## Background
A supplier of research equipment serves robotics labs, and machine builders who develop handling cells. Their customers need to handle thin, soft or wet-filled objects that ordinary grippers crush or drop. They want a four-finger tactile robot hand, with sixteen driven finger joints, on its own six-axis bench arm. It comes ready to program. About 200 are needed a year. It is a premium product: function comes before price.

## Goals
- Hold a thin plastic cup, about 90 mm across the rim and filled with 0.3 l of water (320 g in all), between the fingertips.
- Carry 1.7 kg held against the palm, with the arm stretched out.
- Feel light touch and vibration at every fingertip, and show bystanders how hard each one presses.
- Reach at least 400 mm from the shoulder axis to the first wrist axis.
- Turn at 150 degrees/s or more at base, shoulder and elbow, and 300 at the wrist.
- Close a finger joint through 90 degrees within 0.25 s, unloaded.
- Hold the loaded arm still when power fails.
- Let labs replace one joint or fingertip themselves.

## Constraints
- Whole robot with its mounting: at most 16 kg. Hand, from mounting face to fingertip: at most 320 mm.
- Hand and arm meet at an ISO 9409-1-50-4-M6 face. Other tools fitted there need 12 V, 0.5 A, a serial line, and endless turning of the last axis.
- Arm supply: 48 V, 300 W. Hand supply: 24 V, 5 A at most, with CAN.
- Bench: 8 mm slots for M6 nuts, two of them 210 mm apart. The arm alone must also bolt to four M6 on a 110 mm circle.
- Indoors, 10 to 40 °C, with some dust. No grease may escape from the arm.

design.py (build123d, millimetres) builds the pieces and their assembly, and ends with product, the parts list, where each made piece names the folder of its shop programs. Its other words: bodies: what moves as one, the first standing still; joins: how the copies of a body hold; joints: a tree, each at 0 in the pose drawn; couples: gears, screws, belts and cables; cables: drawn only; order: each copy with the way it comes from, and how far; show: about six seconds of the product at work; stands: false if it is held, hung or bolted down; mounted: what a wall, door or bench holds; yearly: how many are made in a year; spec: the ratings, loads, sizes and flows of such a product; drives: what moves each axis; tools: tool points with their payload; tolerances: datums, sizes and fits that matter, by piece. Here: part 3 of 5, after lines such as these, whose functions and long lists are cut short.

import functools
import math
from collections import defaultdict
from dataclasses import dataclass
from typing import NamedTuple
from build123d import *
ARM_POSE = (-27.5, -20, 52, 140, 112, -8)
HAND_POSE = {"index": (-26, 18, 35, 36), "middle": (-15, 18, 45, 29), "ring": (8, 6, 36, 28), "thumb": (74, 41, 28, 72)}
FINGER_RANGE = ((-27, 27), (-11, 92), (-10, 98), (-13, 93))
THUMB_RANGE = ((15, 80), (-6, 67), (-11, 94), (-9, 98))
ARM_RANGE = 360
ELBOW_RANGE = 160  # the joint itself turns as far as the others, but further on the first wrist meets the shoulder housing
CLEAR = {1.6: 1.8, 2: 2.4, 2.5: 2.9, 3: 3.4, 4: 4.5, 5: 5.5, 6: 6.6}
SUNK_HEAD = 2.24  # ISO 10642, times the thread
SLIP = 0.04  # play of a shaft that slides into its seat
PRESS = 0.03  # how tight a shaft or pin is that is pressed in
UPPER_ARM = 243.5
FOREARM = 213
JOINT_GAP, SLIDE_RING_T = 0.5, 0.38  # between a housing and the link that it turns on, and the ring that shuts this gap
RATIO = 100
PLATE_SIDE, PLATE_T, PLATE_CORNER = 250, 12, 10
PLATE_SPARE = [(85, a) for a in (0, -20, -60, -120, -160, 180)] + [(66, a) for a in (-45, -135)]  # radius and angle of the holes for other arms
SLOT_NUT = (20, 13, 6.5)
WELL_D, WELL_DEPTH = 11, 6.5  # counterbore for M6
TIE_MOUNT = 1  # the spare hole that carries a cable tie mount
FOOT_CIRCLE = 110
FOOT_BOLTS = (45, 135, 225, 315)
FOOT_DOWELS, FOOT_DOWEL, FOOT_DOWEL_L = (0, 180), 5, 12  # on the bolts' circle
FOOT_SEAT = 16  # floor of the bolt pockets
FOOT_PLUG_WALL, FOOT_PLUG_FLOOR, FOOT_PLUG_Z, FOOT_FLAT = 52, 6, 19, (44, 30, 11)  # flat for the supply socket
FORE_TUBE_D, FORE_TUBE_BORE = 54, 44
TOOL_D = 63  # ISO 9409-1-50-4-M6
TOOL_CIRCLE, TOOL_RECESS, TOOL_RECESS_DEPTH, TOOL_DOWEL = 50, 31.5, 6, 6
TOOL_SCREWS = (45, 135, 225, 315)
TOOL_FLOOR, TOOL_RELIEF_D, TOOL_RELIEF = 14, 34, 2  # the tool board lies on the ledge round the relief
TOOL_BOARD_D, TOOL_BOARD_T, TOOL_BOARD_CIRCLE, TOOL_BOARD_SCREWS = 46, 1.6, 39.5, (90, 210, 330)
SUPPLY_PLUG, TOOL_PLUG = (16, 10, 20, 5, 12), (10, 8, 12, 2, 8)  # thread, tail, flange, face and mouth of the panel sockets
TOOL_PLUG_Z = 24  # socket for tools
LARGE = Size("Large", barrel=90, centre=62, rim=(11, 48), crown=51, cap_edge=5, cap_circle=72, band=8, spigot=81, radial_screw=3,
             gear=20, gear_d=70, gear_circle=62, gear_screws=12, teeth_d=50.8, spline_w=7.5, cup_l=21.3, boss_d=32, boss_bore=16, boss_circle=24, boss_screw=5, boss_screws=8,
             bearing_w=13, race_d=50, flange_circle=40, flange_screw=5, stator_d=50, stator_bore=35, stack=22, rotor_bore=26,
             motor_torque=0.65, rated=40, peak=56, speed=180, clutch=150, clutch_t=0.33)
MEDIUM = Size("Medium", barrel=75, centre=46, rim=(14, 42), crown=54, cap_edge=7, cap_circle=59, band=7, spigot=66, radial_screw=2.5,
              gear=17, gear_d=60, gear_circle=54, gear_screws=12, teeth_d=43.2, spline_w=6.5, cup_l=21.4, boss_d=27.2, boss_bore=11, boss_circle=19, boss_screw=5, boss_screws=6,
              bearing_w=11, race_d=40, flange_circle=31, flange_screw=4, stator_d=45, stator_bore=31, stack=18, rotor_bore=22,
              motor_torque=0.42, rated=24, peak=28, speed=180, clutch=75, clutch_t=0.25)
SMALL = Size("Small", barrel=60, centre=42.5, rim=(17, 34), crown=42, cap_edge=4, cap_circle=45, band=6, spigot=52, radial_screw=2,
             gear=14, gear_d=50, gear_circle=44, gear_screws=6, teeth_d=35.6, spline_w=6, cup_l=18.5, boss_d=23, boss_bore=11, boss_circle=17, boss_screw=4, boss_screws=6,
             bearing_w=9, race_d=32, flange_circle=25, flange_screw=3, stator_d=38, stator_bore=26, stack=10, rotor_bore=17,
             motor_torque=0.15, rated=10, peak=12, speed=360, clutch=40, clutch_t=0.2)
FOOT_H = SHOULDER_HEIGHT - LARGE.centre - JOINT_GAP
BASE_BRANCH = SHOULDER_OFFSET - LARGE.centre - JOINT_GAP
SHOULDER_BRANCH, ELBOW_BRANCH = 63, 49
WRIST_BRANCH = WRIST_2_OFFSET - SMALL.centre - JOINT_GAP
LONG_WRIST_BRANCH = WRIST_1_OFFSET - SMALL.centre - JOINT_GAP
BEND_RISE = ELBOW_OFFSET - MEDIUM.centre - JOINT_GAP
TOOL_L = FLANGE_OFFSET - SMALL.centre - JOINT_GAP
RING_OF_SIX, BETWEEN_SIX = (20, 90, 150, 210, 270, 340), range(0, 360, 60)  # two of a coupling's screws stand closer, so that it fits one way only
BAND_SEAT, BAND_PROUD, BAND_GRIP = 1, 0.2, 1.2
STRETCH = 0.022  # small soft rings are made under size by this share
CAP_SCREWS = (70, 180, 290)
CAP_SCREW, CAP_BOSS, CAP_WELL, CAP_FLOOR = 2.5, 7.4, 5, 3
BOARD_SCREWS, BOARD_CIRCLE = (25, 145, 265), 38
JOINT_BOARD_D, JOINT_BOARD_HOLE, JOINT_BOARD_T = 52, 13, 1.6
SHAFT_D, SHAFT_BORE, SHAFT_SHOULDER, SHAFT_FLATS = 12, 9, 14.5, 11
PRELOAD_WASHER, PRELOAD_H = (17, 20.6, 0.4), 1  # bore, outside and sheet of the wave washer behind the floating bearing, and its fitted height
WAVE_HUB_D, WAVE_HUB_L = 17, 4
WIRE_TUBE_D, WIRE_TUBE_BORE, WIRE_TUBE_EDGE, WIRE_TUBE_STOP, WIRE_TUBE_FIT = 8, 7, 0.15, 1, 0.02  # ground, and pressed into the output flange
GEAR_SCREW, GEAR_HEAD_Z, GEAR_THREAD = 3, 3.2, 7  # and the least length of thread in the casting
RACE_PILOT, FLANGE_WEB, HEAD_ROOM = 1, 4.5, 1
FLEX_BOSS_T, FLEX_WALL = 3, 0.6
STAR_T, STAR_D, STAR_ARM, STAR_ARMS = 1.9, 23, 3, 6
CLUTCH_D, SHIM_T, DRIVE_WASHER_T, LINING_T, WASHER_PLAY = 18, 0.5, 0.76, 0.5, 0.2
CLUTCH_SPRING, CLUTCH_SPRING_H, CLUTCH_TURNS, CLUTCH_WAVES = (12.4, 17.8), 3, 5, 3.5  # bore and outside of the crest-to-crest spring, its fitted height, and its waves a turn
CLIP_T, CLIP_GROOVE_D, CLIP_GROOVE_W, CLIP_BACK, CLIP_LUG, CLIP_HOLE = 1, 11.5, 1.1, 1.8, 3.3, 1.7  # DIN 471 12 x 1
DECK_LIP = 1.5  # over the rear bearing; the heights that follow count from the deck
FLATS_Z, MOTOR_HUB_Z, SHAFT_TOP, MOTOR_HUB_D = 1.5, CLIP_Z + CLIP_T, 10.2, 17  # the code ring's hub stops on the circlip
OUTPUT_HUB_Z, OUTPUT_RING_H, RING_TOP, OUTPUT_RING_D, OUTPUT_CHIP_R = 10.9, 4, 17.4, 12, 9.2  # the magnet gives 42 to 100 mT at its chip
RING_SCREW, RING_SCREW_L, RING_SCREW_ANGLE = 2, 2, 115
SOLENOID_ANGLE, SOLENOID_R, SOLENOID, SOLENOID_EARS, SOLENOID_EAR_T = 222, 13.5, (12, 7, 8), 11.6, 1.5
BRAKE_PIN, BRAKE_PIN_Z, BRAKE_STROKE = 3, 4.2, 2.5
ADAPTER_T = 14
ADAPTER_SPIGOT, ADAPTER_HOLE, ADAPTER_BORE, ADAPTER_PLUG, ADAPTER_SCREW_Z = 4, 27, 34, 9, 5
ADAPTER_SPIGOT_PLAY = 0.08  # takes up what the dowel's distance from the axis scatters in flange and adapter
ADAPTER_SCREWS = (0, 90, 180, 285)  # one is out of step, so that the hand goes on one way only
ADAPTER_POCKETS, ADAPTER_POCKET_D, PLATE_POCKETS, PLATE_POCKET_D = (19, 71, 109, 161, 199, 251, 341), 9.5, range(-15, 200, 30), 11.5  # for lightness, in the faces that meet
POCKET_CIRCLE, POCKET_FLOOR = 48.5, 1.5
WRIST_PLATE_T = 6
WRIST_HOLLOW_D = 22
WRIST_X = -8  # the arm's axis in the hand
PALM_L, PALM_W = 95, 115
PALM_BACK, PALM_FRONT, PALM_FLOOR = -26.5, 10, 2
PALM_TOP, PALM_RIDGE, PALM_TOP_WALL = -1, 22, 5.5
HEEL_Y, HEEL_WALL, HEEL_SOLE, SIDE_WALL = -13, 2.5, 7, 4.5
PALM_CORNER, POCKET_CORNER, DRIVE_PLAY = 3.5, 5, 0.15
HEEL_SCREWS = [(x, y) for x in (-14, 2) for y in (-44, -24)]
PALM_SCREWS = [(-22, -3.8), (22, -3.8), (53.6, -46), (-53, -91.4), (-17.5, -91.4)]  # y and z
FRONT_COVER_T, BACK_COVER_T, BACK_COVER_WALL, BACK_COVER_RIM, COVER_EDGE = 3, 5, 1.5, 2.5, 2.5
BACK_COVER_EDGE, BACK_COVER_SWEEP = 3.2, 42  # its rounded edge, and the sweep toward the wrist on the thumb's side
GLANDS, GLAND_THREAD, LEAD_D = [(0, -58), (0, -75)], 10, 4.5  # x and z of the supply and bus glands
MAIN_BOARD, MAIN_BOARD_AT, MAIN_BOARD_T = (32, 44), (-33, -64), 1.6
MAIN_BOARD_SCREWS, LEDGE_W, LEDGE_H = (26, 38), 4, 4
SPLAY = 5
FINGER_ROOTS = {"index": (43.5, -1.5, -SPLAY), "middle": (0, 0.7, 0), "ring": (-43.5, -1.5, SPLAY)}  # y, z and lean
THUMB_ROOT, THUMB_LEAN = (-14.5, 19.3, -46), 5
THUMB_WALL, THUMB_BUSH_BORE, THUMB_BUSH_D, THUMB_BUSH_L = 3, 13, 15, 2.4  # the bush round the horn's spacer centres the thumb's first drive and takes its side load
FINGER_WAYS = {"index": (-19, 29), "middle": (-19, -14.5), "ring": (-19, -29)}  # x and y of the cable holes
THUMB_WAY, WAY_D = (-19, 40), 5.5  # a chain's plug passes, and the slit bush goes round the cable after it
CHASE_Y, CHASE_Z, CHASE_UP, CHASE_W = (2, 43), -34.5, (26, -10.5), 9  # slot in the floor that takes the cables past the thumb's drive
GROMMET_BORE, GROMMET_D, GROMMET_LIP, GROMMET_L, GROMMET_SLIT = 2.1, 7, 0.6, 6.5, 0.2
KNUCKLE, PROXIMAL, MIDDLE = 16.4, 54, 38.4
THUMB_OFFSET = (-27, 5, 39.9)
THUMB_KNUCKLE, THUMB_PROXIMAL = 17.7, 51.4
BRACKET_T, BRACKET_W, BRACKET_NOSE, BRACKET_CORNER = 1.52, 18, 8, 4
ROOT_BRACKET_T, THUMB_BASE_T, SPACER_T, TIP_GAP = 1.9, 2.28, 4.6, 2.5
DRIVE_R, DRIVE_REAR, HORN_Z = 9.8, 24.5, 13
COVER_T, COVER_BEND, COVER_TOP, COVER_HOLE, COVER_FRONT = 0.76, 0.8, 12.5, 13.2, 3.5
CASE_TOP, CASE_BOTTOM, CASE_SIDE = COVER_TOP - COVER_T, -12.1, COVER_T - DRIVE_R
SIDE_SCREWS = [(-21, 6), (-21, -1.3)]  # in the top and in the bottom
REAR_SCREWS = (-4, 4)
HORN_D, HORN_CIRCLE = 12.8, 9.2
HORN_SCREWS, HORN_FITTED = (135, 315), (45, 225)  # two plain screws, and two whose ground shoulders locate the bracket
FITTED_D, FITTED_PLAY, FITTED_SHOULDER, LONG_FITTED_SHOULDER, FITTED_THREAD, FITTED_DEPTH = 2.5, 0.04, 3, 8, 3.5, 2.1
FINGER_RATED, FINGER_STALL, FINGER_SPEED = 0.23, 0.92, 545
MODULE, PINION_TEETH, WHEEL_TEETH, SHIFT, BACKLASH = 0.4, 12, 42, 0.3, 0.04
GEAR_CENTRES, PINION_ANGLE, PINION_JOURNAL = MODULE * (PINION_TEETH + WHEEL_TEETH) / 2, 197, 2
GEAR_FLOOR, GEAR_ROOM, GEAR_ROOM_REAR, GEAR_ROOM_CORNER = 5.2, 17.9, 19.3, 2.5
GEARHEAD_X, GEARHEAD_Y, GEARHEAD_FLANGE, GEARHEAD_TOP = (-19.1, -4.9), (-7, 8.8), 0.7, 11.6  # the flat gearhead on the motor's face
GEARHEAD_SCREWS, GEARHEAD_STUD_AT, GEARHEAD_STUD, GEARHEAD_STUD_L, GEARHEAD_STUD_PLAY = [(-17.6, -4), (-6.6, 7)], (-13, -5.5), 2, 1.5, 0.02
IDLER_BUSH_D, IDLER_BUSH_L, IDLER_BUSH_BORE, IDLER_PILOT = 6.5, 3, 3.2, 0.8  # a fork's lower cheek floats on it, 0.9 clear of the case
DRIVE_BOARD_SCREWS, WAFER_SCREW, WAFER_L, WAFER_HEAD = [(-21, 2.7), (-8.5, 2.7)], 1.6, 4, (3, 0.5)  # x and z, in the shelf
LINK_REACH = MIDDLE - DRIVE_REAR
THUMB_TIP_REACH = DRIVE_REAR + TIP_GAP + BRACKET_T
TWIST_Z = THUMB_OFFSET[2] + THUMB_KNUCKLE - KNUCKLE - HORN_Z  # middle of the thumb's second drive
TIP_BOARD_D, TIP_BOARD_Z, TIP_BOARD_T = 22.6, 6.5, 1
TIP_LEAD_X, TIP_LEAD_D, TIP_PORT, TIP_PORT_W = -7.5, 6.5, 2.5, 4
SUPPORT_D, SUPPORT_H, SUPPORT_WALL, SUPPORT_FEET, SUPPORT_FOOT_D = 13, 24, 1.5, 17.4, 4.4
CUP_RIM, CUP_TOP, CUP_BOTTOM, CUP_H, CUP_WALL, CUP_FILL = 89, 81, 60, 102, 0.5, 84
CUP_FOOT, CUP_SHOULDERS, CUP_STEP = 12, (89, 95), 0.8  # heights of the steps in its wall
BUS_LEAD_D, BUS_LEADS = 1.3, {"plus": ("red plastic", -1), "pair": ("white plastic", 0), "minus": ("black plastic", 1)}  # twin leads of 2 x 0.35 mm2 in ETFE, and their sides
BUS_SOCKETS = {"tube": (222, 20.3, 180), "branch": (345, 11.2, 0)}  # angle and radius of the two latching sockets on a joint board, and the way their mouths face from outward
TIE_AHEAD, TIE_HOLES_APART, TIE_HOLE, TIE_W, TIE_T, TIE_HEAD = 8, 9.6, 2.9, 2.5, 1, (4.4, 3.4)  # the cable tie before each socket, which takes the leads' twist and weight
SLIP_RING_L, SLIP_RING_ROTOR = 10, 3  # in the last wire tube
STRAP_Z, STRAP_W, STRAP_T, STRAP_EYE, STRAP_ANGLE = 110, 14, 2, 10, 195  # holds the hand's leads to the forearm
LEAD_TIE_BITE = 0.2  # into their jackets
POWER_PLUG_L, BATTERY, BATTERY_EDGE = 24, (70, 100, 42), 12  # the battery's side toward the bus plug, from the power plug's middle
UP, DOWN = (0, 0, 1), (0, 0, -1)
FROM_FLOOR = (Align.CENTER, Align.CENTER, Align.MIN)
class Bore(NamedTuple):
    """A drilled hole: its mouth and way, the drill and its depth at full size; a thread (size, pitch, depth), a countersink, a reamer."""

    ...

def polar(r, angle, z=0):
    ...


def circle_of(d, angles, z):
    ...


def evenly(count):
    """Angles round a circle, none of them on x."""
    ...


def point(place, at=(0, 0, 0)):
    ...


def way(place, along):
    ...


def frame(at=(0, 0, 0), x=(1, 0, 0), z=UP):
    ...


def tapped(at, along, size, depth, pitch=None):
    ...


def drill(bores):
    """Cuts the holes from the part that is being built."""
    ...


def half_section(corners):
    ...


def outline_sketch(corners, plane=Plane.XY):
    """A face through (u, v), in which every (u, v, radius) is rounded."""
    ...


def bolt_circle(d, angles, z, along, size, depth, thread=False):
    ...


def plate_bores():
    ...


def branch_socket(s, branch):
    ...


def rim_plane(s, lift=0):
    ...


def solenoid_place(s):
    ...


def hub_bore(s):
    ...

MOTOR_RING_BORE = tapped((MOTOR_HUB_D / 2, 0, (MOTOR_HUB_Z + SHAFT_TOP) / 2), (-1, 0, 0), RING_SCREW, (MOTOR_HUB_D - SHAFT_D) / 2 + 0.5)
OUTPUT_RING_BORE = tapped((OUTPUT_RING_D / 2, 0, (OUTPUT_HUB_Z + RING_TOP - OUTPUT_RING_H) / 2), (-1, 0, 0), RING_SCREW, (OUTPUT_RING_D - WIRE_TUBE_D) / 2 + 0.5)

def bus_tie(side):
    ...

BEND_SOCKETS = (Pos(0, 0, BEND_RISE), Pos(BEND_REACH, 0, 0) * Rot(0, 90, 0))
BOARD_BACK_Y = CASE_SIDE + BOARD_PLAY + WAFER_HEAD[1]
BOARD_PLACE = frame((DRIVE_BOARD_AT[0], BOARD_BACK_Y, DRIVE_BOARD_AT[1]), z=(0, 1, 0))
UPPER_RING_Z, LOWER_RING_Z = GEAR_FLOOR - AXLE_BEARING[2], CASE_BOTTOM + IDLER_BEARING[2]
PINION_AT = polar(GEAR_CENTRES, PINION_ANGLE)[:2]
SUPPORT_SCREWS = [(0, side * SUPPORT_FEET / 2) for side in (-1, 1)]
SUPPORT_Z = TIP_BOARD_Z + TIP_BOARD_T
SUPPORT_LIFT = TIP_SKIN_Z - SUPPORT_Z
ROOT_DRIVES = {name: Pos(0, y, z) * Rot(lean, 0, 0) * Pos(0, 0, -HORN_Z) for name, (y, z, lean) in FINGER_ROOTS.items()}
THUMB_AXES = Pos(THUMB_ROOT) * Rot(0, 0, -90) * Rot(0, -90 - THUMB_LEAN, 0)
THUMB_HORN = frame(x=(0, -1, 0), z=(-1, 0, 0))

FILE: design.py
THUMB_DRIVE = THUMB_AXES * THUMB_HORN * Pos(0, 0, -HORN_Z)
MAIN_BOARD_PLACE = frame((PALM_BACK + PALM_FLOOR + LEDGE_H, *MAIN_BOARD_AT), x=(0, 1, 0), z=(1, 0, 0))
MAIN_BOARD_HOLES = [(u * MAIN_BOARD_SCREWS[0] / 2, v * MAIN_BOARD_SCREWS[1] / 2) for u, v in ((1, 1), (-1, 1), (-1, -1), (1, -1))]


def palm_top(y):
    return PALM_TOP - max(0, abs(y) - PALM_RIDGE) * math.tan(math.radians(SPLAY))


def thumb_wall(y, depth=0):
    """Height of the slanted wall under the thumb's first drive, at a depth below the face that the drive bears on."""
    _, y0, z0 = point(THUMB_DRIVE, (0, 0, COVER_TOP + depth))
    return z0 - (y - y0) * math.tan(math.radians(THUMB_LEAN))


def slot_edge(finger, side, z):
    y0, z0, lean = FINGER_ROOTS[finger]
    return y0 + side * (DRIVE_R + DRIVE_PLAY) / math.cos(math.radians(lean)) - (z - z0) * math.tan(math.radians(lean))


def palm_outline(x, notched=True):
    w, r = PALM_W / 2, PALM_CORNER
    notch = [(HEEL_Y, -PALM_L, r), (HEEL_Y, thumb_wall(HEEL_Y, THUMB_WALL), POCKET_CORNER), (w, thumb_wall(w, THUMB_WALL), r)] if notched else [(w, -PALM_L, BACK_COVER_SWEEP)]
    return outline_sketch([(-w, -PALM_L, r), *notch, (w, palm_top(w), r), (PALM_RIDGE, PALM_TOP, 60), (-PALM_RIDGE, PALM_TOP, 60), (-w, palm_top(w), r)], Plane.YZ.offset(x))


def palm_room(heel):
    """The room in the palm with a slot for each finger's drive: down to the floor, or with the heel down to the board's ledges."""
    side, inner, r, out = SIDE_WALL - PALM_W / 2, HEEL_Y - HEEL_WALL, POCKET_CORNER, PALM_TOP + 12
    corners = [(side, HEEL_SOLE - PALM_L, r), (inner, HEEL_SOLE - PALM_L, r), (inner, thumb_wall(inner))] if heel else [(side, thumb_wall(side), r)]
    foot = thumb_wall(PALM_W / 2 - SIDE_WALL - 2)
    corners += [(slot_edge("index", 1, foot), thumb_wall(slot_edge("index", 1, foot)), r), (slot_edge("index", 1, out), out)]
    for finger, way_out in (("index", -1), ("middle", 1), ("middle", -1), ("ring", 1)):
        z = palm_top(slot_edge(finger, way_out, 0)) - PALM_TOP_WALL
        corners += [(slot_edge(finger, way_out, z), z), (slot_edge(finger, way_out, out), out)][::way_out]
    _, z0, lean = FINGER_ROOTS["ring"]
    meets = z0 + (slot_edge("ring", -1, z0) - side) / math.tan(math.radians(lean))
    corners += [(slot_edge("ring", -1, out), out), (side, meets)]
    return outline_sketch(corners, Plane.YZ.offset(PALM_BACK + PALM_FLOOR + heel * LEDGE_H))


def heel_room():
    """A window between the ledges, under the main board."""
    side, inner = SIDE_WALL - PALM_W / 2, HEEL_Y - HEEL_WALL
    with BuildSketch(Plane.YZ.offset(PALM_BACK)) as room:
        with Locations(((side + inner) / 2, MAIN_BOARD_AT[1])):
            RectangleRounded(inner - side, MAIN_BOARD_SCREWS[1] - 2 * LEDGE_W, POCKET_CORNER)
    return room.sketch


def cable_chase():
    (left, right), (y, top), half, r = CHASE_Y, CHASE_UP, CHASE_W / 2, 3.5
    low, high = CHASE_Z - half, CHASE_Z + half
    corners = [(left, low), (right, low), (right, high), (y + half, high), (y + half, top), (y - half, top), (y - half, high), (left, high)]
    return outline_sketch([(*corner, r) for corner in corners], Plane.YZ.offset(PALM_BACK))


def palm_front_bores():
    return [tapped((PALM_FRONT, y, z), (-1, 0, 0), 2.5, 6) for y, z in PALM_SCREWS]


def palm_back_bores():
    covers = [tapped((PALM_BACK, y, z), (1, 0, 0), 2.5, 6) for y, z in PALM_SCREWS]
    drives = [Bore((PALM_BACK, 0, z), (1, 0, 0), CLEAR[2], PALM_FLOOR).moved(place) for place in ROOT_DRIVES.values() for z in REAR_SCREWS]
    board = [tapped((u, v, -LEDGE_H - PALM_FLOOR), UP, 2, LEDGE_H + PALM_FLOOR + 0.8).moved(MAIN_BOARD_PLACE) for u, v in MAIN_BOARD_HOLES]
    return covers + drives + board


def cable_ways():
    """For each digit the frame on the palm's outside where its cable leaves, and the wall there."""
    ways = {digit: (Pos(x, y, palm_top(y)) * Rot(FINGER_ROOTS[digit][2], 0, 0), PALM_TOP_WALL) for digit, (x, y) in FINGER_WAYS.items()}
    return {**ways, "thumb": (Pos(*THUMB_WAY, thumb_wall(THUMB_WAY[1], THUMB_WALL)) * Rot(180 - THUMB_LEAN, 0, 0), THUMB_WALL)}


def palm_cross_bores():
    outside = COVER_TOP + THUMB_WALL
    thumb = [Bore((0, 0, outside), DOWN, THUMB_BUSH_D - 0.5, THUMB_WALL + 1, ream=THUMB_BUSH_D - PRESS)] + [Bore((x, y, outside), DOWN, CLEAR[2], THUMB_WALL) for x, y in SIDE_SCREWS]
    ways = [Bore((0, 0, 0), DOWN, WAY_D, wall + 0.5).moved(place) for place, wall in cable_ways().values()]
    glands = [tapped((x, -PALM_W / 2, z), (0, 1, 0), GLAND_THREAD, SIDE_WALL + 2, pitch=1) for x, z in GLANDS]
    return [bore.moved(THUMB_DRIVE) for bore in thumb] + ways + glands + [tapped((x, y, -PALM_L), UP, 4, HEEL_SOLE + 1.4) for x, y in HEEL_SCREWS]


def make_palm_frame():
    depth = PALM_FRONT - PALM_BACK
    with BuildPart() as palm:
        extrude(palm_outline(PALM_BACK), amount=depth, dir=(1, 0, 0))
        for room in (palm_room(heel=True), palm_room(heel=False), heel_room(), cable_chase()):
            extrude(room, amount=depth, dir=(1, 0, 0), mode=Mode.SUBTRACT)
        drill(palm_front_bores() + palm_back_bores() + palm_cross_bores())
    return palm.part


def cover_bores(x, along, t):
    return [Bore((x, y, z), along, CLEAR[2.5], t, sink=SUNK_HEAD * 2.5) for y, z in PALM_SCREWS]


def make_palm_pad():
    with BuildPart() as pad:
        extrude(palm_outline(PALM_FRONT), amount=FRONT_COVER_T, dir=(1, 0, 0))
        fillet(pad.faces().sort_by(Axis.X)[-1].edges(), COVER_EDGE)
        drill(cover_bores(PALM_FRONT + FRONT_COVER_T, (-1, 0, 0), FRONT_COVER_T))
    return pad.part


def make_back_cover():
    """Hollow only over the frame: its rim follows the thumb's notch and shuts the bay, and the wing beyond it is solid."""
    with BuildPart() as cover:
        extrude(palm_outline(PALM_BACK, notched=False), amount=BACK_COVER_T, dir=(-1, 0, 0))
        fillet(cover.faces().sort_by(Axis.X)[0].edges(), BACK_COVER_EDGE)
        with BuildSketch(Plane.YZ.offset(PALM_BACK)):
            offset(palm_outline(0).faces()[0].moved(Location(Plane.YZ).inverse()), -BACK_COVER_RIM)
            with Locations(PALM_SCREWS):
                Circle(4.5, mode=Mode.SUBTRACT)
        extrude(amount=BACK_COVER_WALL - BACK_COVER_T, mode=Mode.SUBTRACT)
        drill(cover_bores(PALM_BACK - BACK_COVER_T, (1, 0, 0), BACK_COVER_T))
    return cover.part


def main_board_outline():
    with BuildSketch() as board:
        RectangleRounded(*MAIN_BOARD, 3)
    return board.sketch


def make_main_board():
    with BuildPart() as board:
        extrude(main_board_outline(), amount=MAIN_BOARD_T)
        with Locations(MAIN_BOARD_HOLES):
            Hole(1.1)
    return board.part


def make_gland():
    with BuildPart() as gland:
        revolve(half_section([(LEAD_D / 2, -6), (GLAND_THREAD / 2, -6, 0.5), (GLAND_THREAD / 2, 0), (5.5, 0), (5.5, 14, 2), (LEAD_D / 2, 14)]), Axis.Z)
        for z, height in ((0, 3), (5, 5)):
            with BuildSketch(Plane.XY.offset(z)):
                RegularPolygon(6, 6, major_radius=False)
                Circle(5, mode=Mode.SUBTRACT)
            extrude(amount=height)
    return gland.part


def adapter_section():  # fits ISO 9409-1-50-4-M6
    spigot, bore, floor = (TOOL_RECESS - ADAPTER_SPIGOT_PLAY) / 2, ADAPTER_BORE / 2, ADAPTER_T - ADAPTER_PLUG - 0.5
    return [(ADAPTER_HOLE / 2, -ADAPTER_SPIGOT, 0.5), (spigot, -ADAPTER_SPIGOT, 0.6), (spigot, 0), (TOOL_D / 2, 0, 0.5), (TOOL_D / 2, ADAPTER_T, 0.3), (bore, ADAPTER_T, 0.5), (bore, floor), (ADAPTER_HOLE / 2, floor, 0.5)]


def adapter_side_bores():
    return [Bore(polar(TOOL_D / 2, a, ADAPTER_T - ADAPTER_SCREW_Z), polar(-1, a), CLEAR[4], (TOOL_D - ADAPTER_BORE) / 2 + 0.5, sink=SUNK_HEAD * 4 + 0.3) for a in ADAPTER_SCREWS]


def adapter_dowel_bore():
    return Bore((0, -TOOL_CIRCLE / 2, 0), UP, TOOL_DOWEL - 0.2, 4.5, ream=TOOL_DOWEL - PRESS)


def adapter_bolt_bores():
    return bolt_circle(TOOL_CIRCLE, TOOL_SCREWS, ADAPTER_T, DOWN, 6, ADAPTER_T)


def make_wrist_adapter():
    with BuildPart() as adapter:
        revolve(half_section(adapter_section()), Axis.Z)
        drill(adapter_bolt_bores() + adapter_side_bores() + [adapter_dowel_bore()])
        with Locations([bore.at for bore in adapter_bolt_bores()]):
            Hole(WELL_D / 2, WELL_DEPTH)
        with Locations(circle_of(POCKET_CIRCLE, ADAPTER_POCKETS, ADAPTER_T)):
            Hole(ADAPTER_POCKET_D / 2, ADAPTER_T - POCKET_FLOOR)
    return adapter.part


def wrist_plate_outline():
    """A disc on the arm's axis, and a tongue under the palm's heel."""
    with BuildSketch() as plate:
        Circle(TOOL_D / 2)
        with Locations(((PALM_BACK + PALM_FRONT) / 2 - WRIST_X, -PALM_W / 4)):
            RectangleRounded(PALM_FRONT - PALM_BACK, PALM_W / 2, PALM_CORNER)
        fillet([v for v in plate.vertices() if abs(math.hypot(v.X, v.Y) - TOOL_D / 2) < 0.01 and v.Y < -1], 8)
    return plate.sketch


def wrist_plate_bores():
    return [Bore((x - WRIST_X, y, 0), UP, CLEAR[4], WRIST_PLATE_T, sink=SUNK_HEAD * 4 + 0.3) for x, y in HEEL_SCREWS]


def wrist_plug_bores():
    return [tapped(polar(ADAPTER_BORE / 2, a, -ADAPTER_SCREW_Z), polar(-1, a), 4, (ADAPTER_BORE - WRIST_HOLLOW_D) / 2 + 1.6) for a in ADAPTER_SCREWS]


def make_wrist_plate():
    with BuildPart() as plate:
        extrude(wrist_plate_outline(), amount=WRIST_PLATE_T)
        revolve(half_section([(0, -ADAPTER_PLUG), ((ADAPTER_BORE - SLIP) / 2, -ADAPTER_PLUG, 0.5), ((ADAPTER_BORE - SLIP) / 2, 0), (0, 0)]), Axis.Z)
        with Locations((0, 0, -ADAPTER_PLUG)):
            Cylinder(WRIST_HOLLOW_D / 2, ADAPTER_PLUG + WRIST_PLATE_T - POCKET_FLOOR, align=FROM_FLOOR, mode=Mode.SUBTRACT)
        with Locations(circle_of(POCKET_CIRCLE, PLATE_POCKETS, 0)):
            Hole(PLATE_POCKET_D / 2, WRIST_PLATE_T - POCKET_FLOOR)
        drill(wrist_plate_bores() + wrist_plug_bores())
    return plate.part


# ================================================================ fittings of the cables
def make_grommet():
    bore, r = GROMMET_BORE / 2, (1 + 2 * STRETCH) * WAY_D / 2
    with BuildPart() as grommet:
        revolve(half_section([(bore, -GROMMET_L), (r, -GROMMET_L, 0.3), (r, 0), (GROMMET_D / 2, 0), (GROMMET_D / 2, GROMMET_LIP, 0.3), (bore, GROMMET_LIP, 0.3)]), Axis.Z)
        Box(GROMMET_D, GROMMET_SLIT, 3 * GROMMET_L, align=(Align.MAX, Align.CENTER, Align.CENTER), mode=Mode.SUBTRACT)
    return grommet.part


def make_slip_ring_case():
    with BuildPart() as case:
        r, rotor = (WIRE_TUBE_BORE - SLIP) / 2, SLIP_RING_ROTOR / 2 + 0.03
        revolve(half_section([(0, -SLIP_RING_L), (r, -SLIP_RING_L, 0.3), (r, 0), (rotor, 0), (rotor, 2 - SLIP_RING_L), (0, 2 - SLIP_RING_L)]), Axis.Z)
    return case.part

def make_slip_ring_rotor():
    """Its leads, which the tie holds to the board, keep it from turning with the case."""
    with BuildPart() as rotor:
        revolve(half_section([(0, 2 - SLIP_RING_L), (SLIP_RING_ROTOR / 2, 2 - SLIP_RING_L), (SLIP_RING_ROTOR / 2, 0.5), (0, 0.5)]), Axis.Z)
    return rotor.part


def make_cable_tie(width, low, high, corner, tail=0):
    """Drawn shut round a bundle that runs along x; its head lies at the top, on the side of +y."""
    with BuildPart() as tie:
        with BuildSketch(Plane.YZ):
            with Locations((0, (low + high) / 2)):
                RectangleRounded(width + 2 * TIE_T, high - low + 2 * TIE_T, corner + TIE_T)
                RectangleRounded(width, high - low, corner, mode=Mode.SUBTRACT)
            with Locations((0, high)):
                Rectangle(width / 2 + TIE_HEAD[1] + tail, TIE_T, align=(Align.MIN, Align.MIN))
        extrude(amount=TIE_W / 2, both=True)
        with Locations((0, width / 2 + 0.2, high + TIE_T / 2)):
            Box(*TIE_HEAD, TIE_HEAD[1], align=(Align.CENTER, Align.MIN, Align.CENTER))
    return tie.part


def make_lead_tie():
    r = LEAD_D / 2 - LEAD_TIE_BITE
    return make_cable_tie(LEAD_D + 2 * r, -r, r, r - 0.1, tail=2)


def make_bus_tie():
    return make_cable_tie(TIE_HOLES_APART - TIE_T, 0, JOINT_BOARD_T + BUS_LEAD_D, 0.1)


STRAP_EYE_R = FORE_TUBE_D / 2 + STRAP_T + STRAP_EYE / 2


def make_cable_strap():
    with BuildPart() as strap:
        with BuildSketch():
            Circle(FORE_TUBE_D / 2 + STRAP_T)
            with Locations((STRAP_EYE_R, 0)):
                Circle(STRAP_EYE / 2 + STRAP_T)
                Circle(STRAP_EYE / 2, mode=Mode.SUBTRACT)
            Circle(FORE_TUBE_D / 2, mode=Mode.SUBTRACT)
        extrude(amount=STRAP_W / 2, both=True)
    return strap.part


def make_power_plug():
    """Lies on the floor; its lead enters at y = 0."""
    with BuildPart() as plug:
        with BuildSketch(Plane.XZ):
            with Locations((0, 4)):
                RectangleRounded(16, 8, 1.5)
        extrude(amount=-POWER_PLUG_L)
        with BuildSketch(Plane.XZ.offset(-POWER_PLUG_L)):
            with Locations((-3.6, 4), (3.6, 4)):
                Circle(2.2)
        extrude(amount=8, mode=Mode.SUBTRACT)
    return plug.part


def make_buffer_battery():
    """Lies on the floor; the pins on its face at y = 0 take the power plug. The bench supply's lead goes in at the back, and the switch is on top."""
    width, depth, height = BATTERY
    middle = BATTERY_EDGE - width / 2
    with BuildPart() as battery:
        with BuildSketch():
            with Locations((middle, depth / 2)):
                RectangleRounded(width, depth, 3)
        extrude(amount=height)
        with Locations((middle, depth / 2, height)):
            Box(14, 20, 3, align=FROM_FLOOR)
        with BuildSketch(Plane.XZ):
            with Locations((-3.6, 4), (3.6, 4)):
                Circle(2.2 + PRESS / 2)
        extrude(amount=7.5)
        with BuildSketch(Plane.XZ.offset(-depth)):
            with Locations((middle, height / 2)):
                RectangleRounded(16, 8, 1.5)
        extrude(amount=8, mode=Mode.SUBTRACT)
    return battery.part


def make_bus_plug():
    with BuildPart() as plug:
        extrude(outline_sketch([(-6, 0, 2), (6, 0, 2), (15.5, 20, 4), (15.5, 36), (-15.5, 36), (-15.5, 20, 4)]), amount=15, dir=UP)
        extrude(outline_sketch([(-7, 3.5, 2), (7, 3.5, 2), (8.5, 11.5, 2), (-8.5, 11.5, 2)], Plane.XZ.offset(-36)), amount=6, dir=(0, 1, 0))
    return plug.part


# ================================================================ the cup that the hand holds
def cup_radius(z):
    return (CUP_BOTTOM + (CUP_TOP - CUP_BOTTOM) * z / CUP_H) / 2


def cup_wall(inset, top):
    """From the middle of the floor up the stepped wall, at an inset from the outside."""
    wall, out = [(0, inset), (CUP_BOTTOM / 2 - CUP_STEP - inset, inset, 3 - inset)], -CUP_STEP - inset
    for z in (z for z in (CUP_FOOT, *CUP_SHOULDERS) if z < top):
        wall += [(cup_radius(z) + out, z), (cup_radius(z + 1) + out + CUP_STEP, z + 1)]
        out += CUP_STEP
    return wall + [(cup_radius(top) + out, top)]


def make_cup():
    t = CUP_WALL
    wall = [*cup_wall(0, CUP_H - t), (CUP_RIM / 2 - 1.5, CUP_H - t), (CUP_RIM / 2 - 1.5, CUP_H), *cup_wall(t, CUP_H)[::-1]]
    with BuildPart() as cup:
        revolve(outline_sketch(wall, Plane.XZ), Axis.Z)
        with Locations((0, 0, CUP_H - 1)):
            Torus(CUP_RIM / 2 - 1.5, 1.5)
    return cup.part


def make_water():
    with BuildPart() as water:
        revolve(outline_sketch([*cup_wall(CUP_WALL, CUP_FILL), (0, CUP_FILL)], Plane.XZ), Axis.Z)
    return water.part


# ================================================================ where every copy stands, what it moves with, and how it gets there
PLACES, BODIES = defaultdict(list), defaultdict(list)
JOINS, JOINTS, COUPLES, DRIVES, ORDER = [], [], [], [], []


def put(name, place, body):
    PLACES[name].append(place)
    copy = f"{name}-{len(PLACES[name])}"
    BODIES[body].append(copy)
    return copy


def step(copies, place, along, travel):
    return {"put": [copies] if isinstance(copies, str) else list(copies), "from": way(place, along), "travel": travel}


def group(name, steps):
    """Is built aside; the name that is given back stands for it in a later step."""
    ORDER.append({"group": name, "steps": steps})
    return "@" + name


def screws(name, body, place, heads, along, travel=25):
    """Screws whose heads bear at the points given, driven in from along."""
    copies = [put(name, place * Location(Plane(at, z_dir=along)), body) for at in heads]
    return step(copies, place, along, travel)


def hinge(name, on, moves, place, axis, reach=None):
    JOINTS.append({"name": name, "type": "hinge", "on": on, "moves": moves, "at": point(place), "axis": way(place, axis), **({"range": reach} if reach else {})})


def coupling(s, socket, body):
    """Six countersunk screws into the spigot, and the band that is stretched over them."""
    name = f"Coupling screw M{s.radial_screw}"
    steps = [screws(name, body, socket, [polar(s.r - BAND_SEAT - 0.15, a, -s.band / 2)], polar(1, a), 14) for a in RING_OF_SIX]
    return steps + [{"put": [put(f"{s.name} band", socket, body)], "in_place": "opened"}]


def set_screw(body, place, bore, tip):
    """An encoder ring's screw, whose tip bears at this radius."""
    return screws("Ring set screw", body, place, [(tip + RING_SCREW_L, 0, bore.at[2])], (1, 0, 0), 5)


def brake_clutch(name, s, deck, rotor_body):
    """The copies of the star and its clutch, stacked on the rear bearing's inner ring."""
    stack, z, star_body = [], -DECK_LIP, f"{name} star"
    gap_to_pin = Rot(0, 0, SOLENOID_ANGLE - RING_SCREW_ANGLE + 180 / STAR_ARMS)
    for piece, t in (("Shim ring", SHIM_T), (f"{s.name} brake spring", CLUTCH_SPRING_H), ("Drive washer", DRIVE_WASHER_T), ("Brake lining", LINING_T), ("Brake star", STAR_T),
                     ("Brake lining", LINING_T), ("Drive washer", DRIVE_WASHER_T), ("Circlip", CLIP_T)):
        place = deck * Pos(0, 0, z)
        stack.append(put(piece, place * gap_to_pin, star_body) if piece == "Brake star" else put(piece, place, rotor_body))
        z += t
    hinge(star_body, rotor_body, star_body, deck, UP)
    JOINTS[-1]["holds_by"] = stack[3:5]
    return stack


ARM_JOINTS, CAP_STEPS = {}, []


def arm_joint(name, s, housing, case, out, case_body, out_body, on, axis, reach):
    """A whole joint in its housing, with its cap left off; case and out are the frames of its two sides."""
    size, rotor_body, socket = s.name, f"{name} rotor", out * Pos(0, 0, -JOINT_GAP)
    spun = case * Rot(0, 0, RING_SCREW_ANGLE)
    deck, brake, top = spun * Pos(0, 0, s.deck_z), case * solenoid_place(s), case * Pos(0, 0, s.deck_z + RING_TOP)
    shell, stator = put(housing, case, case_body), put(f"{size} stator", case, case_body)
    shaft, rotor = put(f"{size} rotor shaft", spun, rotor_body), put(f"{size} rotor", case, rotor_body)
    rear, front = ([put("Shaft bearing inner ring", case * Pos(0, 0, z), rotor_body), put("Shaft bearing outer ring", case * Pos(0, 0, z), case_body)] for z in (s.rear_z, s.front_z))
    plate, generator = put(f"{size} motor plate", case, case_body), put(f"{size} wave generator", case, rotor_body)
    preload = put("Preload washer", case * Pos(0, 0, s.front_z - PRELOAD_H), case_body)
    seal, bush = put("Tube seal", case * Pos(0, 0, s.spline_z - WAVE_HUB_L), rotor_body), put("Tube bush", deck * Pos(0, 0, SHAFT_TOP), rotor_body)
    spline, sleeve = put(f"{size} circular spline", case, case_body), put(f"{size} sleeve", case, case_body)
    race = [put(f"{size} output bearing inner ring", out, out_body), put(f"{size} output bearing outer ring", case, case_body)]
    cup, flange, tube = put(f"{size} flexspline", out, out_body), put(f"{size} output flange", socket, out_body), put(f"{size} wire tube", out, out_body)
    motor_ring, output_ring = put("Motor encoder ring", deck, rotor_body), put("Output encoder ring", deck, out_body)
    solenoid = [put("Brake solenoid", brake, case_body), put("Brake pin", brake, f"{name} brake")]
    board = put("Joint board", case * Pos(0, 0, s.board_z), case_body)
    ties = [put("Bus tie", case * Pos(0, 0, s.board_z) * bus_tie(side), case_body) for side in BUS_SOCKETS]
    gasket, cap = put(f"{size} gasket", case * Location(rim_plane(s)), case_body), put(f"{size} cap", case, case_body)

    ARM_JOINTS[name] = (s, case, out, case_body, out_body)
    moves = case_body if on == out_body else out_body
    hinge(name, on, moves, case, axis, reach)
    hinge(rotor_body, case_body, rotor_body, case, UP)
    clutch = brake_clutch(name, s, deck, rotor_body)
    JOINTS.append({"name": f"{name} brake", "type": "slide", "on": case_body, "moves": f"{name} brake", "at": point(brake, (0, 0, BRAKE_PIN_Z)), "axis": way(brake, (-1, 0, 0)),
                   "range": [0, BRAKE_STROKE], "holds_by": solenoid})
    COUPLES.append({"follows": rotor_body, "drive": name, "ratio": RATIO * axis[2] * (1 if moves == case_body else -1), "between": [generator, cup], "unit": True})
    DRIVES.append({"joint": name, "by": [stator, rotor], "rated": s.rated, "peak": s.peak, "speed": s.speed, "brake": True})
    JOINS.extend([[stator, shell, "glue"], [rotor, shaft, "glue"], [rear[0], shaft, "press"], [front[0], shaft, "press"], [rear[1], shell, "press"],
                  [generator, shaft, "press"], [seal, generator, "press"], [bush, shaft, "press"], [clutch[-1], shaft, "snap"], [gasket, shell, "glue"],
                  [tube, flange, "press"], *[[tie, board, "tie"] for tie in ties]])

    runner = group(f"{name} runner", [{"put": [shaft]}, step(rotor, case, UP, 60), *[step(copy, case, DOWN, 26) for copy in (front, preload, plate, generator, seal)],
                                      screws("Set screw", rotor_body, case, [(SHAFT_D / 2 + 3, 0, hub_bore(s).at[2])], (1, 0, 0), 6)])
    output = group(f"{name} output", [{"put": race}, step(cup, case, UP, 10),
                                      screws(f"Race screw M{s.boss_screw}", out_body, out, circle_of(s.boss_circle, evenly(s.boss_screws), s.cup_z + FLEX_BOSS_T), UP, 45)])
    stem = group(f"{name} stem", [{"put": [flange]}, step(tube, case, UP, 15)])  # pressed on the bench, clean; a pointed mandrel leads it through the seal's lip
    inside = s.deck_z + RING_TOP + 8
    steps = [{"put": [shell]}, *[step(copy, case, DOWN, inside) for copy in (stator, rear, runner, spline, sleeve, output)],
             screws(f"{size} gear screw", case_body, case, circle_of(s.gear_circle, evenly(s.gear_screws), GEAR_HEAD_Z), DOWN, 60),
             step(put(f"{size} slide ring", socket, out_body), case, DOWN, 10), step(stem, case, DOWN, inside),
             screws(f"Race screw M{s.flange_screw}", out_body, socket, circle_of(s.flange_circle, BETWEEN_SIX, -RACE_PILOT - FLANGE_WEB), DOWN),
             *[step(copy, case, UP, 45) for copy in (*clutch, solenoid)],
             screws("Small screw M2x5", case_body, brake, [(0, side * SOLENOID_EARS / 2, SOLENOID_EAR_T) for side in (-1, 1)], UP, 45),
             step(motor_ring, case, UP, 45), set_screw(rotor_body, deck, MOTOR_RING_BORE, SHAFT_FLATS / 2),
             step(bush, case, UP, 45), step(output_ring, case, UP, 45), set_screw(out_body, deck, OUTPUT_RING_BORE, WIRE_TUBE_D / 2),
             step(board, case, UP, 35),
             screws("Board screw", case_body, case, circle_of(BOARD_CIRCLE, BOARD_SCREWS, s.board_z + JOINT_BOARD_T), UP, 35)]
    if reach:
        mouth = [put("Tube guard", top, out_body)]
        JOINS.append([mouth[0], tube, "press"])
    else:
        mouth = [put("Slip ring case", top, out_body), put("Slip ring rotor", top, case_body)]
        JOINS.append([mouth[0], tube, "glue"])
    guard = put("Tube guard", socket * frame((0, 0, -s.plug), z=DOWN), out_body)
    JOINS.append([guard, tube, "press"])
    steps += [step(mouth, case, UP, 40), step(guard, case, DOWN, 15)]
    CAP_STEPS.extend([{"put": ties, "in_place": "tied"}, step(gasket, case, UP, 45), step(cap, case, UP, 45),
                      screws("Cap screw", case_body, case, circle_of(s.cap_circle, CAP_SCREWS, s.board_z + CAP_FLOOR), UP, 40)])
    return group(name, steps)


def turn_range(q, limit=ARM_RANGE):
    return [-limit - q, limit - q]


def onto(socket, s, branch):
    """Frame of a housing whose branch takes the spigot of this socket."""
    return socket * branch_socket(s, branch).inverse()


Q1, Q2, Q3, Q4, Q5, Q6 = ARM_POSE
LIFT, DROP = Pos(0, 0, JOINT_GAP), Pos(0, 0, -JOINT_GAP)
PLATE = Pos(0, 0, SLOT_NUT[2])
FOOT = PLATE * Pos(0, 0, PLATE_T)
FOOT_SOCKET = FOOT * Pos(0, 0, FOOT_H)
BASE_OUT = FOOT_SOCKET * LIFT
BASE = BASE_OUT * Rot(0, 0, Q1)
BASE_SOCKET = BASE * branch_socket(LARGE, BASE_BRANCH)
SHOULDER_OUT = BASE_SOCKET * LIFT
SHOULDER = SHOULDER_OUT * Rot(0, 0, 180 + Q2)
SHOULDER_SOCKET = SHOULDER * branch_socket(LARGE, SHOULDER_BRANCH)
ELBOW = SHOULDER * Pos(UPPER_ARM, 0, LARGE.centre - MEDIUM.centre) * Rot(0, 0, 180)
ELBOW_SOCKET = ELBOW * branch_socket(MEDIUM, ELBOW_BRANCH)
ELBOW_OUT = ELBOW * Rot(0, 0, 180 + Q3)
BEND = ELBOW_OUT * DROP * Pos(0, 0, -BEND_RISE)
BEND_IN, BEND_OUT = (BEND * socket for socket in BEND_SOCKETS)
WRIST_1 = BEND * Pos(FOREARM, 0, 0) * Rot(0, 180, 0) * Pos(0, 0, -SMALL.centre)
WRIST_1_SOCKET = WRIST_1 * branch_socket(SMALL, WRIST_BRANCH)
WRIST_1_OUT = WRIST_1 * Rot(0, 0, 180 - Q4)
WRIST_2 = onto(WRIST_1_OUT * DROP, SMALL, LONG_WRIST_BRANCH)
WRIST_2_OUT = WRIST_2 * Rot(0, 0, 180 - Q5)
WRIST_3 = onto(WRIST_2_OUT * DROP, SMALL, WRIST_BRANCH)
WRIST_3_OUT = WRIST_3 * Rot(0, 0, 180 - Q6)
TOOL = WRIST_3_OUT * DROP
ADAPTER = TOOL * frame((0, 0, -TOOL_L), x=(0, -1, 0), z=DOWN)
WRIST_PLATE = ADAPTER * Pos(0, 0, ADAPTER_T)
HAND = WRIST_PLATE * Pos(-WRIST_X, 0, WRIST_PLATE_T + PALM_L)
TIE_PLACE = FOOT * Pos(polar(*PLATE_SPARE[TIE_MOUNT]))
SUPPLY_SOCKET = FOOT * frame((0, FOOT_PLUG_WALL, FOOT_PLUG_Z), z=(0, 1, 0))
SUPPLY_FACE = SUPPLY_SOCKET * Pos(0, 0, SUPPLY_PLUG[3])
TOOL_BOARD = TOOL * Pos(0, 0, TOOL_FLOOR - TOOL_L)
TOOL_SOCKET = TOOL * frame((TOOL_D / 2, 0, -TOOL_PLUG_Z), x=UP, z=(1, 0, 0))


def arm_steps():
    """The bus leads are drawn through each link as it goes on; they are plugged and tied before the caps shut the joints."""
    plate, foot = put("Base plate", PLATE, "base"), put("Foot", FOOT, "base")
    base = arm_joint("base turn", LARGE, "Base housing", BASE, BASE_OUT, "shoulder", "base", "base", UP, turn_range(Q1))
    shoulder = arm_joint("shoulder lift", LARGE, "Shoulder housing", SHOULDER, SHOULDER_OUT, "upper arm", "shoulder", "shoulder", UP, turn_range(Q2))
    elbow = arm_joint("elbow", MEDIUM, "Elbow housing", ELBOW, ELBOW_OUT, "upper arm", "forearm", "upper arm", UP, turn_range(Q3, ELBOW_RANGE))
    wrist_1 = arm_joint("wrist 1", SMALL, "Wrist housing", WRIST_1, WRIST_1_OUT, "forearm", "first wrist", "forearm", DOWN, turn_range(Q4))
    wrist_2 = arm_joint("wrist 2", SMALL, "Long wrist housing", WRIST_2, WRIST_2_OUT, "first wrist", "second wrist", "first wrist", DOWN, turn_range(Q5))
    wrist_3 = arm_joint("wrist 3", SMALL, "Wrist housing", WRIST_3, WRIST_3_OUT, "second wrist", "palm", "second wrist", DOWN, None)
    table = [(x, y, PLATE_T - WELL_DEPTH) for (x, y, _), *_ in plate_bores()[:4]]
    dowel, adapter = put("Dowel", TOOL * Pos(TOOL_CIRCLE / 2, 0, -TOOL_L - 4), "palm"), put("Wrist adapter", ADAPTER, "palm")
    bend = put("Forearm bend", BEND, "forearm")
    flange = group("tool end", [{"put": [put("Tool flange", TOOL, "palm")]}, step(put("Tool board", TOOL_BOARD, "palm"), TOOL, UP, 40),
                                screws("Board screw", "palm", TOOL_BOARD, circle_of(TOOL_BOARD_CIRCLE, TOOL_BOARD_SCREWS, TOOL_BOARD_T), UP, 45),
                                step(put("Tool socket", TOOL_SOCKET, "palm"), TOOL_SOCKET, UP, 20)])
    pins = [put("Foot dowel", FOOT * Pos(at), "base") for at in circle_of(FOOT_CIRCLE, FOOT_DOWELS, -FOOT_DOWEL_L / 2 - 1)]
    JOINS.extend([[dowel, adapter, "press"], *[[pin, plate, "press"] for pin in pins]])
    pinned = group("pinned adapter", [{"put": [adapter]}, step(dowel, ADAPTER, DOWN, 12)])
    return [{"put": [plate]}, step([put("Slot nut", Pos(x, y), "base") for x, y, _ in table], PLATE, DOWN, 5), screws("Table screw", "base", PLATE, table, UP),
            step(put("Cable tie mount", TIE_PLACE, "base"), PLATE, UP, 10), screws("Tie mount screw", "base", TIE_PLACE, [(0, 0, 2)], UP),
            step(pins, PLATE, UP, 10), step(foot, PLATE, UP, 10), screws("Foot screw", "base", FOOT, circle_of(FOOT_CIRCLE, FOOT_BOLTS, FOOT_SEAT), UP, 80),
            step(put("Supply socket", SUPPLY_SOCKET, "base"), SUPPLY_SOCKET, UP, 30), step(put("Supply plug", SUPPLY_FACE, "base"), SUPPLY_FACE, UP, 20),
            step(base, FOOT_SOCKET, UP, 25), *coupling(LARGE, FOOT_SOCKET, "base"),
            step(shoulder, BASE_SOCKET, UP, 25), *coupling(LARGE, BASE_SOCKET, "shoulder"),
            step(put("Upper arm tube", SHOULDER_SOCKET, "upper arm"), SHOULDER_SOCKET, UP, 25), *coupling(LARGE, SHOULDER_SOCKET, "upper arm"),
            step(elbow, ELBOW_SOCKET, DOWN, 25), *coupling(MEDIUM, ELBOW_SOCKET, "upper arm"),
            step(bend, BEND_IN, DOWN, 25), *coupling(MEDIUM, BEND_IN, "forearm"),
            step(put("Forearm tube", BEND_OUT, "forearm"), BEND_OUT, UP, 25), *coupling(MEDIUM, BEND_OUT, "forearm"),
            step(wrist_1, WRIST_1_SOCKET, DOWN, 25), *coupling(SMALL, WRIST_1_SOCKET, "forearm"),
            step(wrist_2, WRIST_1_OUT, DOWN, 25), *coupling(SMALL, WRIST_1_OUT * DROP, "first wrist"),
            step(wrist_3, WRIST_2_OUT, DOWN, 25), *coupling(SMALL, WRIST_2_OUT * DROP, "second wrist"),
            step(flange, TOOL, DOWN, 25), *coupling(SMALL, TOOL, "palm"),
            step(put("Tool socket cap", TOOL_SOCKET * Pos(0, 0, TOOL_PLUG[3]), "palm"), TOOL_SOCKET, UP, 10),
            *CAP_STEPS, step(pinned, ADAPTER, UP, 12),
            screws("Adapter screw", "palm", ADAPTER, circle_of(TOOL_CIRCLE, TOOL_SCREWS, ADAPTER_T - WELL_DEPTH), UP)]


def finger_drive(name, case, wheel, case_body, wheel_body, on, axis, reach):
    """The steps that build one drive, up to its cover; case and wheel are the frames of its two sides, and axis is along their z."""
    turned = way(case.inverse() * wheel, (1, 0, 0))
    gearing, pinion_body = WHEEL_TEETH / PINION_TEETH, f"{name} pinion"
    past_the_mesh = math.degrees(math.atan2(turned[1], turned[0])) - PINION_ANGLE
    pinion_place = case * Pos(PINION_AT) * Rot(0, 0, PINION_ANGLE - 180 + 180 / PINION_TEETH - gearing * past_the_mesh)
    box, motor = put("Drive case", case, case_body), [put("Gear motor", case, case_body), put("Gear motor shaft", pinion_place, pinion_body)]
    gear, sleeve, magnet = (put(piece, wheel, wheel_body) for piece in ("Output wheel", "Magnet sleeve", "Ring magnet"))
    top, bottom = ([put(f"{bearing} inner ring", case * Pos(0, 0, z), wheel_body), put(f"{bearing} outer ring", case * Pos(0, 0, z), case_body)]
                   for bearing, z in (("Axle bearing", UPPER_RING_Z), ("Idler bearing", CASE_BOTTOM)))
    JOINS.extend([[magnet, sleeve, "glue"], [sleeve, gear, "glue"], [top[0], gear, "press"], [bottom[0], gear, "press"], [top[1], box, "press"]])
    moves = case_body if on == wheel_body else wheel_body
    hinge(name, on, moves, case, axis, reach)
    hinge(pinion_body, case_body, pinion_body, pinion_place, UP)
    COUPLES.append({"follows": pinion_body, "drive": name, "ratio": gearing * axis[2] * (1 if moves == case_body else -1), "between": [motor[1], gear]})
    DRIVES.append({"joint": name, "by": motor, "rated": FINGER_RATED, "peak": FINGER_STALL, "speed": FINGER_SPEED, "brake": False})
    sensor = group(f"{name} magnet", [{"put": [sleeve]}, step(magnet, case, DOWN, 8)])
    return [{"put": [box]}, step(top, case, UP, 12), step(motor, case, UP, 26),
            screws("Drive board screw", case_body, case, [(x, y, GEAR_FLOOR + GEARHEAD_FLANGE) for x, y in GEARHEAD_SCREWS], UP, 12),
            step(gear, case, UP, 28),  # a hollow anvil holds up the inner ring while the axle is pressed through it
            step(sensor, case, DOWN, 16), step(bottom, case, DOWN, 6), step(put("Drive board", case * BOARD_PLACE, case_body), case, (0, -1, 0), 8),
            screws("Drive board screw", case_body, case, [(x, BOARD_BACK_Y, z) for x, z in DRIVE_BOARD_SCREWS], (0, -1, 0), 6), step(put("Drive cover", case, case_body), case, UP, 28)]


def side_screws(name, body, case, z, along=UP):
    return screws(name, body, case, [(x, y, z) for x, y in SIDE_SCREWS], along, 10)


def cover_screws(body, case):
    return side_screws("Small screw M2x5", body, case, COVER_TOP)


def rear_screws(name, body, case, t):
    return screws(name, body, case, [(-DRIVE_REAR - t, 0, z) for z in REAR_SCREWS], (-1, 0, 0), 8)


def horn_screws(body, wheel, t, fitted="Fitted screw", plain="Small screw M2x5"):
    return [screws(name, body, wheel, circle_of(HORN_CIRCLE, angles, HORN_Z + t), UP, 14) for name, angles in ((fitted, HORN_FITTED), (plain, HORN_SCREWS))]


def idler(body, wheel):
    return [step(put("Idler bush", wheel, body), wheel, DOWN, 5), screws("Idler screw", body, wheel, [(0, 0, CASE_BOTTOM - IDLER_BUSH_L)], DOWN, 9)]


def fork_screws(body, wheel, t=BRACKET_T):
    return idler(body, wheel) + horn_screws(body, wheel, t)


def fingertip(digit, body, place, fork):
    """A fingertip on the web of its fork."""
    base, board = put("Tip base", place, body), put("Tip board", place * Pos(0, 0, TIP_BOARD_Z), body)
    skin, ring = put(f"{digit.title()} skin", place, body), put("Tip ring", place, body)
    potting = put("Tip potting", place * Pos(TIP_LEAD_X, 0, 0), body)
    JOINS.extend([[board, base, "glue"], [potting, board, "glue"], [ring, base, "press"], [skin, ring, "press"]])  # the ring squeezes the stretched collar by a fifth
    return group(f"{digit} tip", [
        {"put": [base]}, step(board, place, UP, 8), {"put": [potting], "in_place": "poured"}, step(put("Tip support", place * Pos(0, 0, SUPPORT_Z), body), place, UP, 8),
        screws("Support screw", body, place, [(x, y, SUPPORT_Z + SUPPORT_LIFT + SUPPORT_WALL) for x, y in SUPPORT_SCREWS], UP, 30),
        step(skin, place, UP, 30), step(ring, place, DOWN, 12), step(fork, place, DOWN, 5),
        screws("Small screw M2x5", body, place, [(0, y, -BRACKET_T) for y in REAR_SCREWS], DOWN, 8)])


def finger_frames(digit):
    y, z, lean = FINGER_ROOTS[digit]
    swing, *bends = HAND_POSE[digit]
    links = [HAND * Pos(0, y, z) * Rot(lean, 0, 0) * Rot(0, 0, swing)]
    for length, angle in zip((KNUCKLE, PROXIMAL, MIDDLE), bends):
        links.append(links[-1] * Pos(0, 0, length) * Rot(0, angle, 0))
    return links


def thumb_frames():
    swing, twist, *bends = HAND_POSE["thumb"]
    links = [HAND * THUMB_AXES * Rot(-swing, 0, 0)]
    links.append(links[-1] * Pos(THUMB_OFFSET) * Rot(0, 0, twist))
    for length, angle in zip((THUMB_KNUCKLE, THUMB_PROXIMAL), bends):
        links.append(links[-1] * Pos(0, 0, length) * Rot(0, angle, 0))
    return links


def digit_names(digit, ranges):
    """The digit's bodies, its joints, and their ranges from the pose."""
    return ([f"{digit} {link}" for link in ("root", "proximal", "middle", "distal")], [f"{digit} {k}" for k in (1, 2, 3, 4)],
            [[low - q, high - q] for (low, high), q in zip(ranges, HAND_POSE[digit])])


OUTWARD, INWARD, THUMB_INWARD = frame(x=UP, z=(0, 1, 0)), frame(x=DOWN, z=(0, 1, 0)), frame(x=DOWN, z=(0, -1, 0))  # a drive's nose in its link
CASES, TIPS = {}, {}


def finger(digit):
    a, b, c, d = finger_frames(digit)
    (root, proximal, middle, distal), names, ranges = digit_names(digit, FINGER_RANGE)
    cases = CASES[digit] = [HAND * ROOT_DRIVES[digit], b * INWARD, b * Pos(0, 0, PROXIMAL) * OUTWARD, c * Pos(0, 0, MIDDLE) * OUTWARD]
    wheels = [a * Pos(0, 0, -HORN_Z), a * Pos(0, 0, KNUCKLE) * INWARD, c * OUTWARD, d * OUTWARD]
    sides = [("palm", root, "palm"), (proximal, root, root), (proximal, middle, proximal), (middle, distal, middle)]
    drives = [finger_drive(name, case, wheel, *side, UP, reach) for name, case, wheel, side, reach in zip(names, cases, wheels, sides, ranges)]
    TIPS[digit] = d * Pos(0, 0, LINK_REACH)
    tip = fingertip(digit, distal, TIPS[digit], put("Link bracket", wheels[3], distal))
    outer = group(f"{digit} outer links", [*drives[3], cover_screws(middle, cases[3]), step(put("Link bracket", wheels[2], middle), c, DOWN, 5),
                                           rear_screws("Small screw M2x5", middle, cases[3], BRACKET_T), step(tip, d, UP, 22), *fork_screws(distal, wheels[3])])
    tie = b * Pos(0, 0, PROXIMAL / 2) * OUTWARD
    third = group(f"{digit} third drive", drives[2])
    inner = group(f"{digit} inner link", [
        *drives[1], step(put("Tie plate", tie * Pos(0, 0, COVER_TOP), proximal), tie, UP, 5), side_screws("Small screw M2x6", proximal, cases[1], COVER_TOP + BRACKET_T),
        step(third, b, UP, 12), side_screws("Small screw M2x6", proximal, cases[2], COVER_TOP + BRACKET_T),
        step(put("Tie plate", tie * Pos(0, 0, CASE_BOTTOM - BRACKET_T), proximal), tie, DOWN, 5),
        *[side_screws("Small screw M2x6", proximal, case, CASE_BOTTOM - BRACKET_T, DOWN) for case in cases[1:3]],
        step(outer, c, UP, 22), *fork_screws(middle, wheels[2])])
    return group(digit, [*drives[0], cover_screws("palm", cases[0]), *idler(root, wheels[0]), step(put("Root bracket", wheels[1], root), a, UP, 5),
                         *horn_screws(root, wheels[0], ROOT_BRACKET_T), step(inner, b, UP, 22), *fork_screws(root, wheels[1], ROOT_BRACKET_T)])


def thumb():
    """Gives the first drive, which lies in the palm, and the steps that hang the rest of the thumb on it."""
    a, b, c, d = thumb_frames()
    (root, proximal, middle, distal), names, ranges = digit_names("thumb", THUMB_RANGE)
    twist = a * Pos(*THUMB_OFFSET[:2], TWIST_Z) * frame(x=(0, -1, 0))
    cases = CASES["thumb"] = [HAND * THUMB_DRIVE, twist, c * THUMB_INWARD, d * THUMB_INWARD]
    wheels = [a * THUMB_HORN * Pos(0, 0, -HORN_Z), b * Pos(0, 0, TWIST_Z - THUMB_OFFSET[2]), b * Pos(0, 0, THUMB_KNUCKLE) * THUMB_INWARD, c * Pos(0, 0, THUMB_PROXIMAL) * THUMB_INWARD]
    sides = [("palm", root, "palm", UP), (root, proximal, root, UP), (middle, proximal, proximal, DOWN), (distal, middle, middle, DOWN)]
    drives = [finger_drive(name, case, wheel, *side, reach) for name, case, wheel, side, reach in zip(names, cases, wheels, sides, ranges)]
    TIPS["thumb"] = d * Pos(0, 0, THUMB_TIP_REACH)
    tip = fingertip("thumb", distal, TIPS["thumb"], put("Tip strap", cases[3] * Rot(0, 0, 180), distal))
    outer = group("thumb outer link", [*drives[3], step(tip, d, UP, 14), side_screws("Small screw M2x6", distal, cases[3], COVER_TOP + BRACKET_T),
                                       side_screws("Fitted screw", distal, cases[3], CASE_BOTTOM - FITTED_SHOULDER, DOWN)])
    inner = group("thumb inner link", [*drives[2], cover_screws(middle, cases[2]), step(put("Thumb bracket", wheels[3], middle), c, UP, 5),
                                       rear_screws("Small screw M2x5", middle, cases[2], BRACKET_T), step(outer, d, UP, 22), *fork_screws(middle, wheels[3])])
    horn = wheels[0] * Pos(0, 0, HORN_Z)
    rest = group("thumb", [*drives[1], cover_screws(root, twist), *idler(proximal, wheels[1]), step(put("Thumb base", horn * Pos(0, 0, SPACER_T), root), twist, (-1, 0, 0), 5),
                           rear_screws("Small screw M2x6", root, twist, THUMB_BASE_T), step(put("Root bracket", wheels[2], proximal), b, UP, 5),
                           *horn_screws(proximal, wheels[1], ROOT_BRACKET_T), step(inner, c, UP, 22), *fork_screws(proximal, wheels[2], ROOT_BRACKET_T)])
    first = group("thumb first drive", [*drives[0], *idler(root, wheels[0])])
    bush = put("Thumb bush", cases[0] * Pos(0, 0, COVER_TOP + THUMB_WALL), "palm")
    JOINS.append([bush, "Palm frame-1", "press"])
    into_palm = [step(bush, horn, UP, 5), {"put": [first], "path": [way(cases[0], (0, 0, -1)), way(HAND, (40, 0, 0))]}, step(put("Horn spacer", horn, root), horn, UP, 8),
                 side_screws("Small screw M2x8", "palm", cases[0], COVER_TOP + THUMB_WALL)]
    return into_palm, [step(rest, horn, UP, 8), *horn_screws(root, wheels[0], SPACER_T + THUMB_BASE_T, "Long fitted screw", "Small screw M2x10")]


GLAND_PLACES = [HAND * frame((x, -PALM_W / 2, z), z=(0, -1, 0)) for x, z in GLANDS]
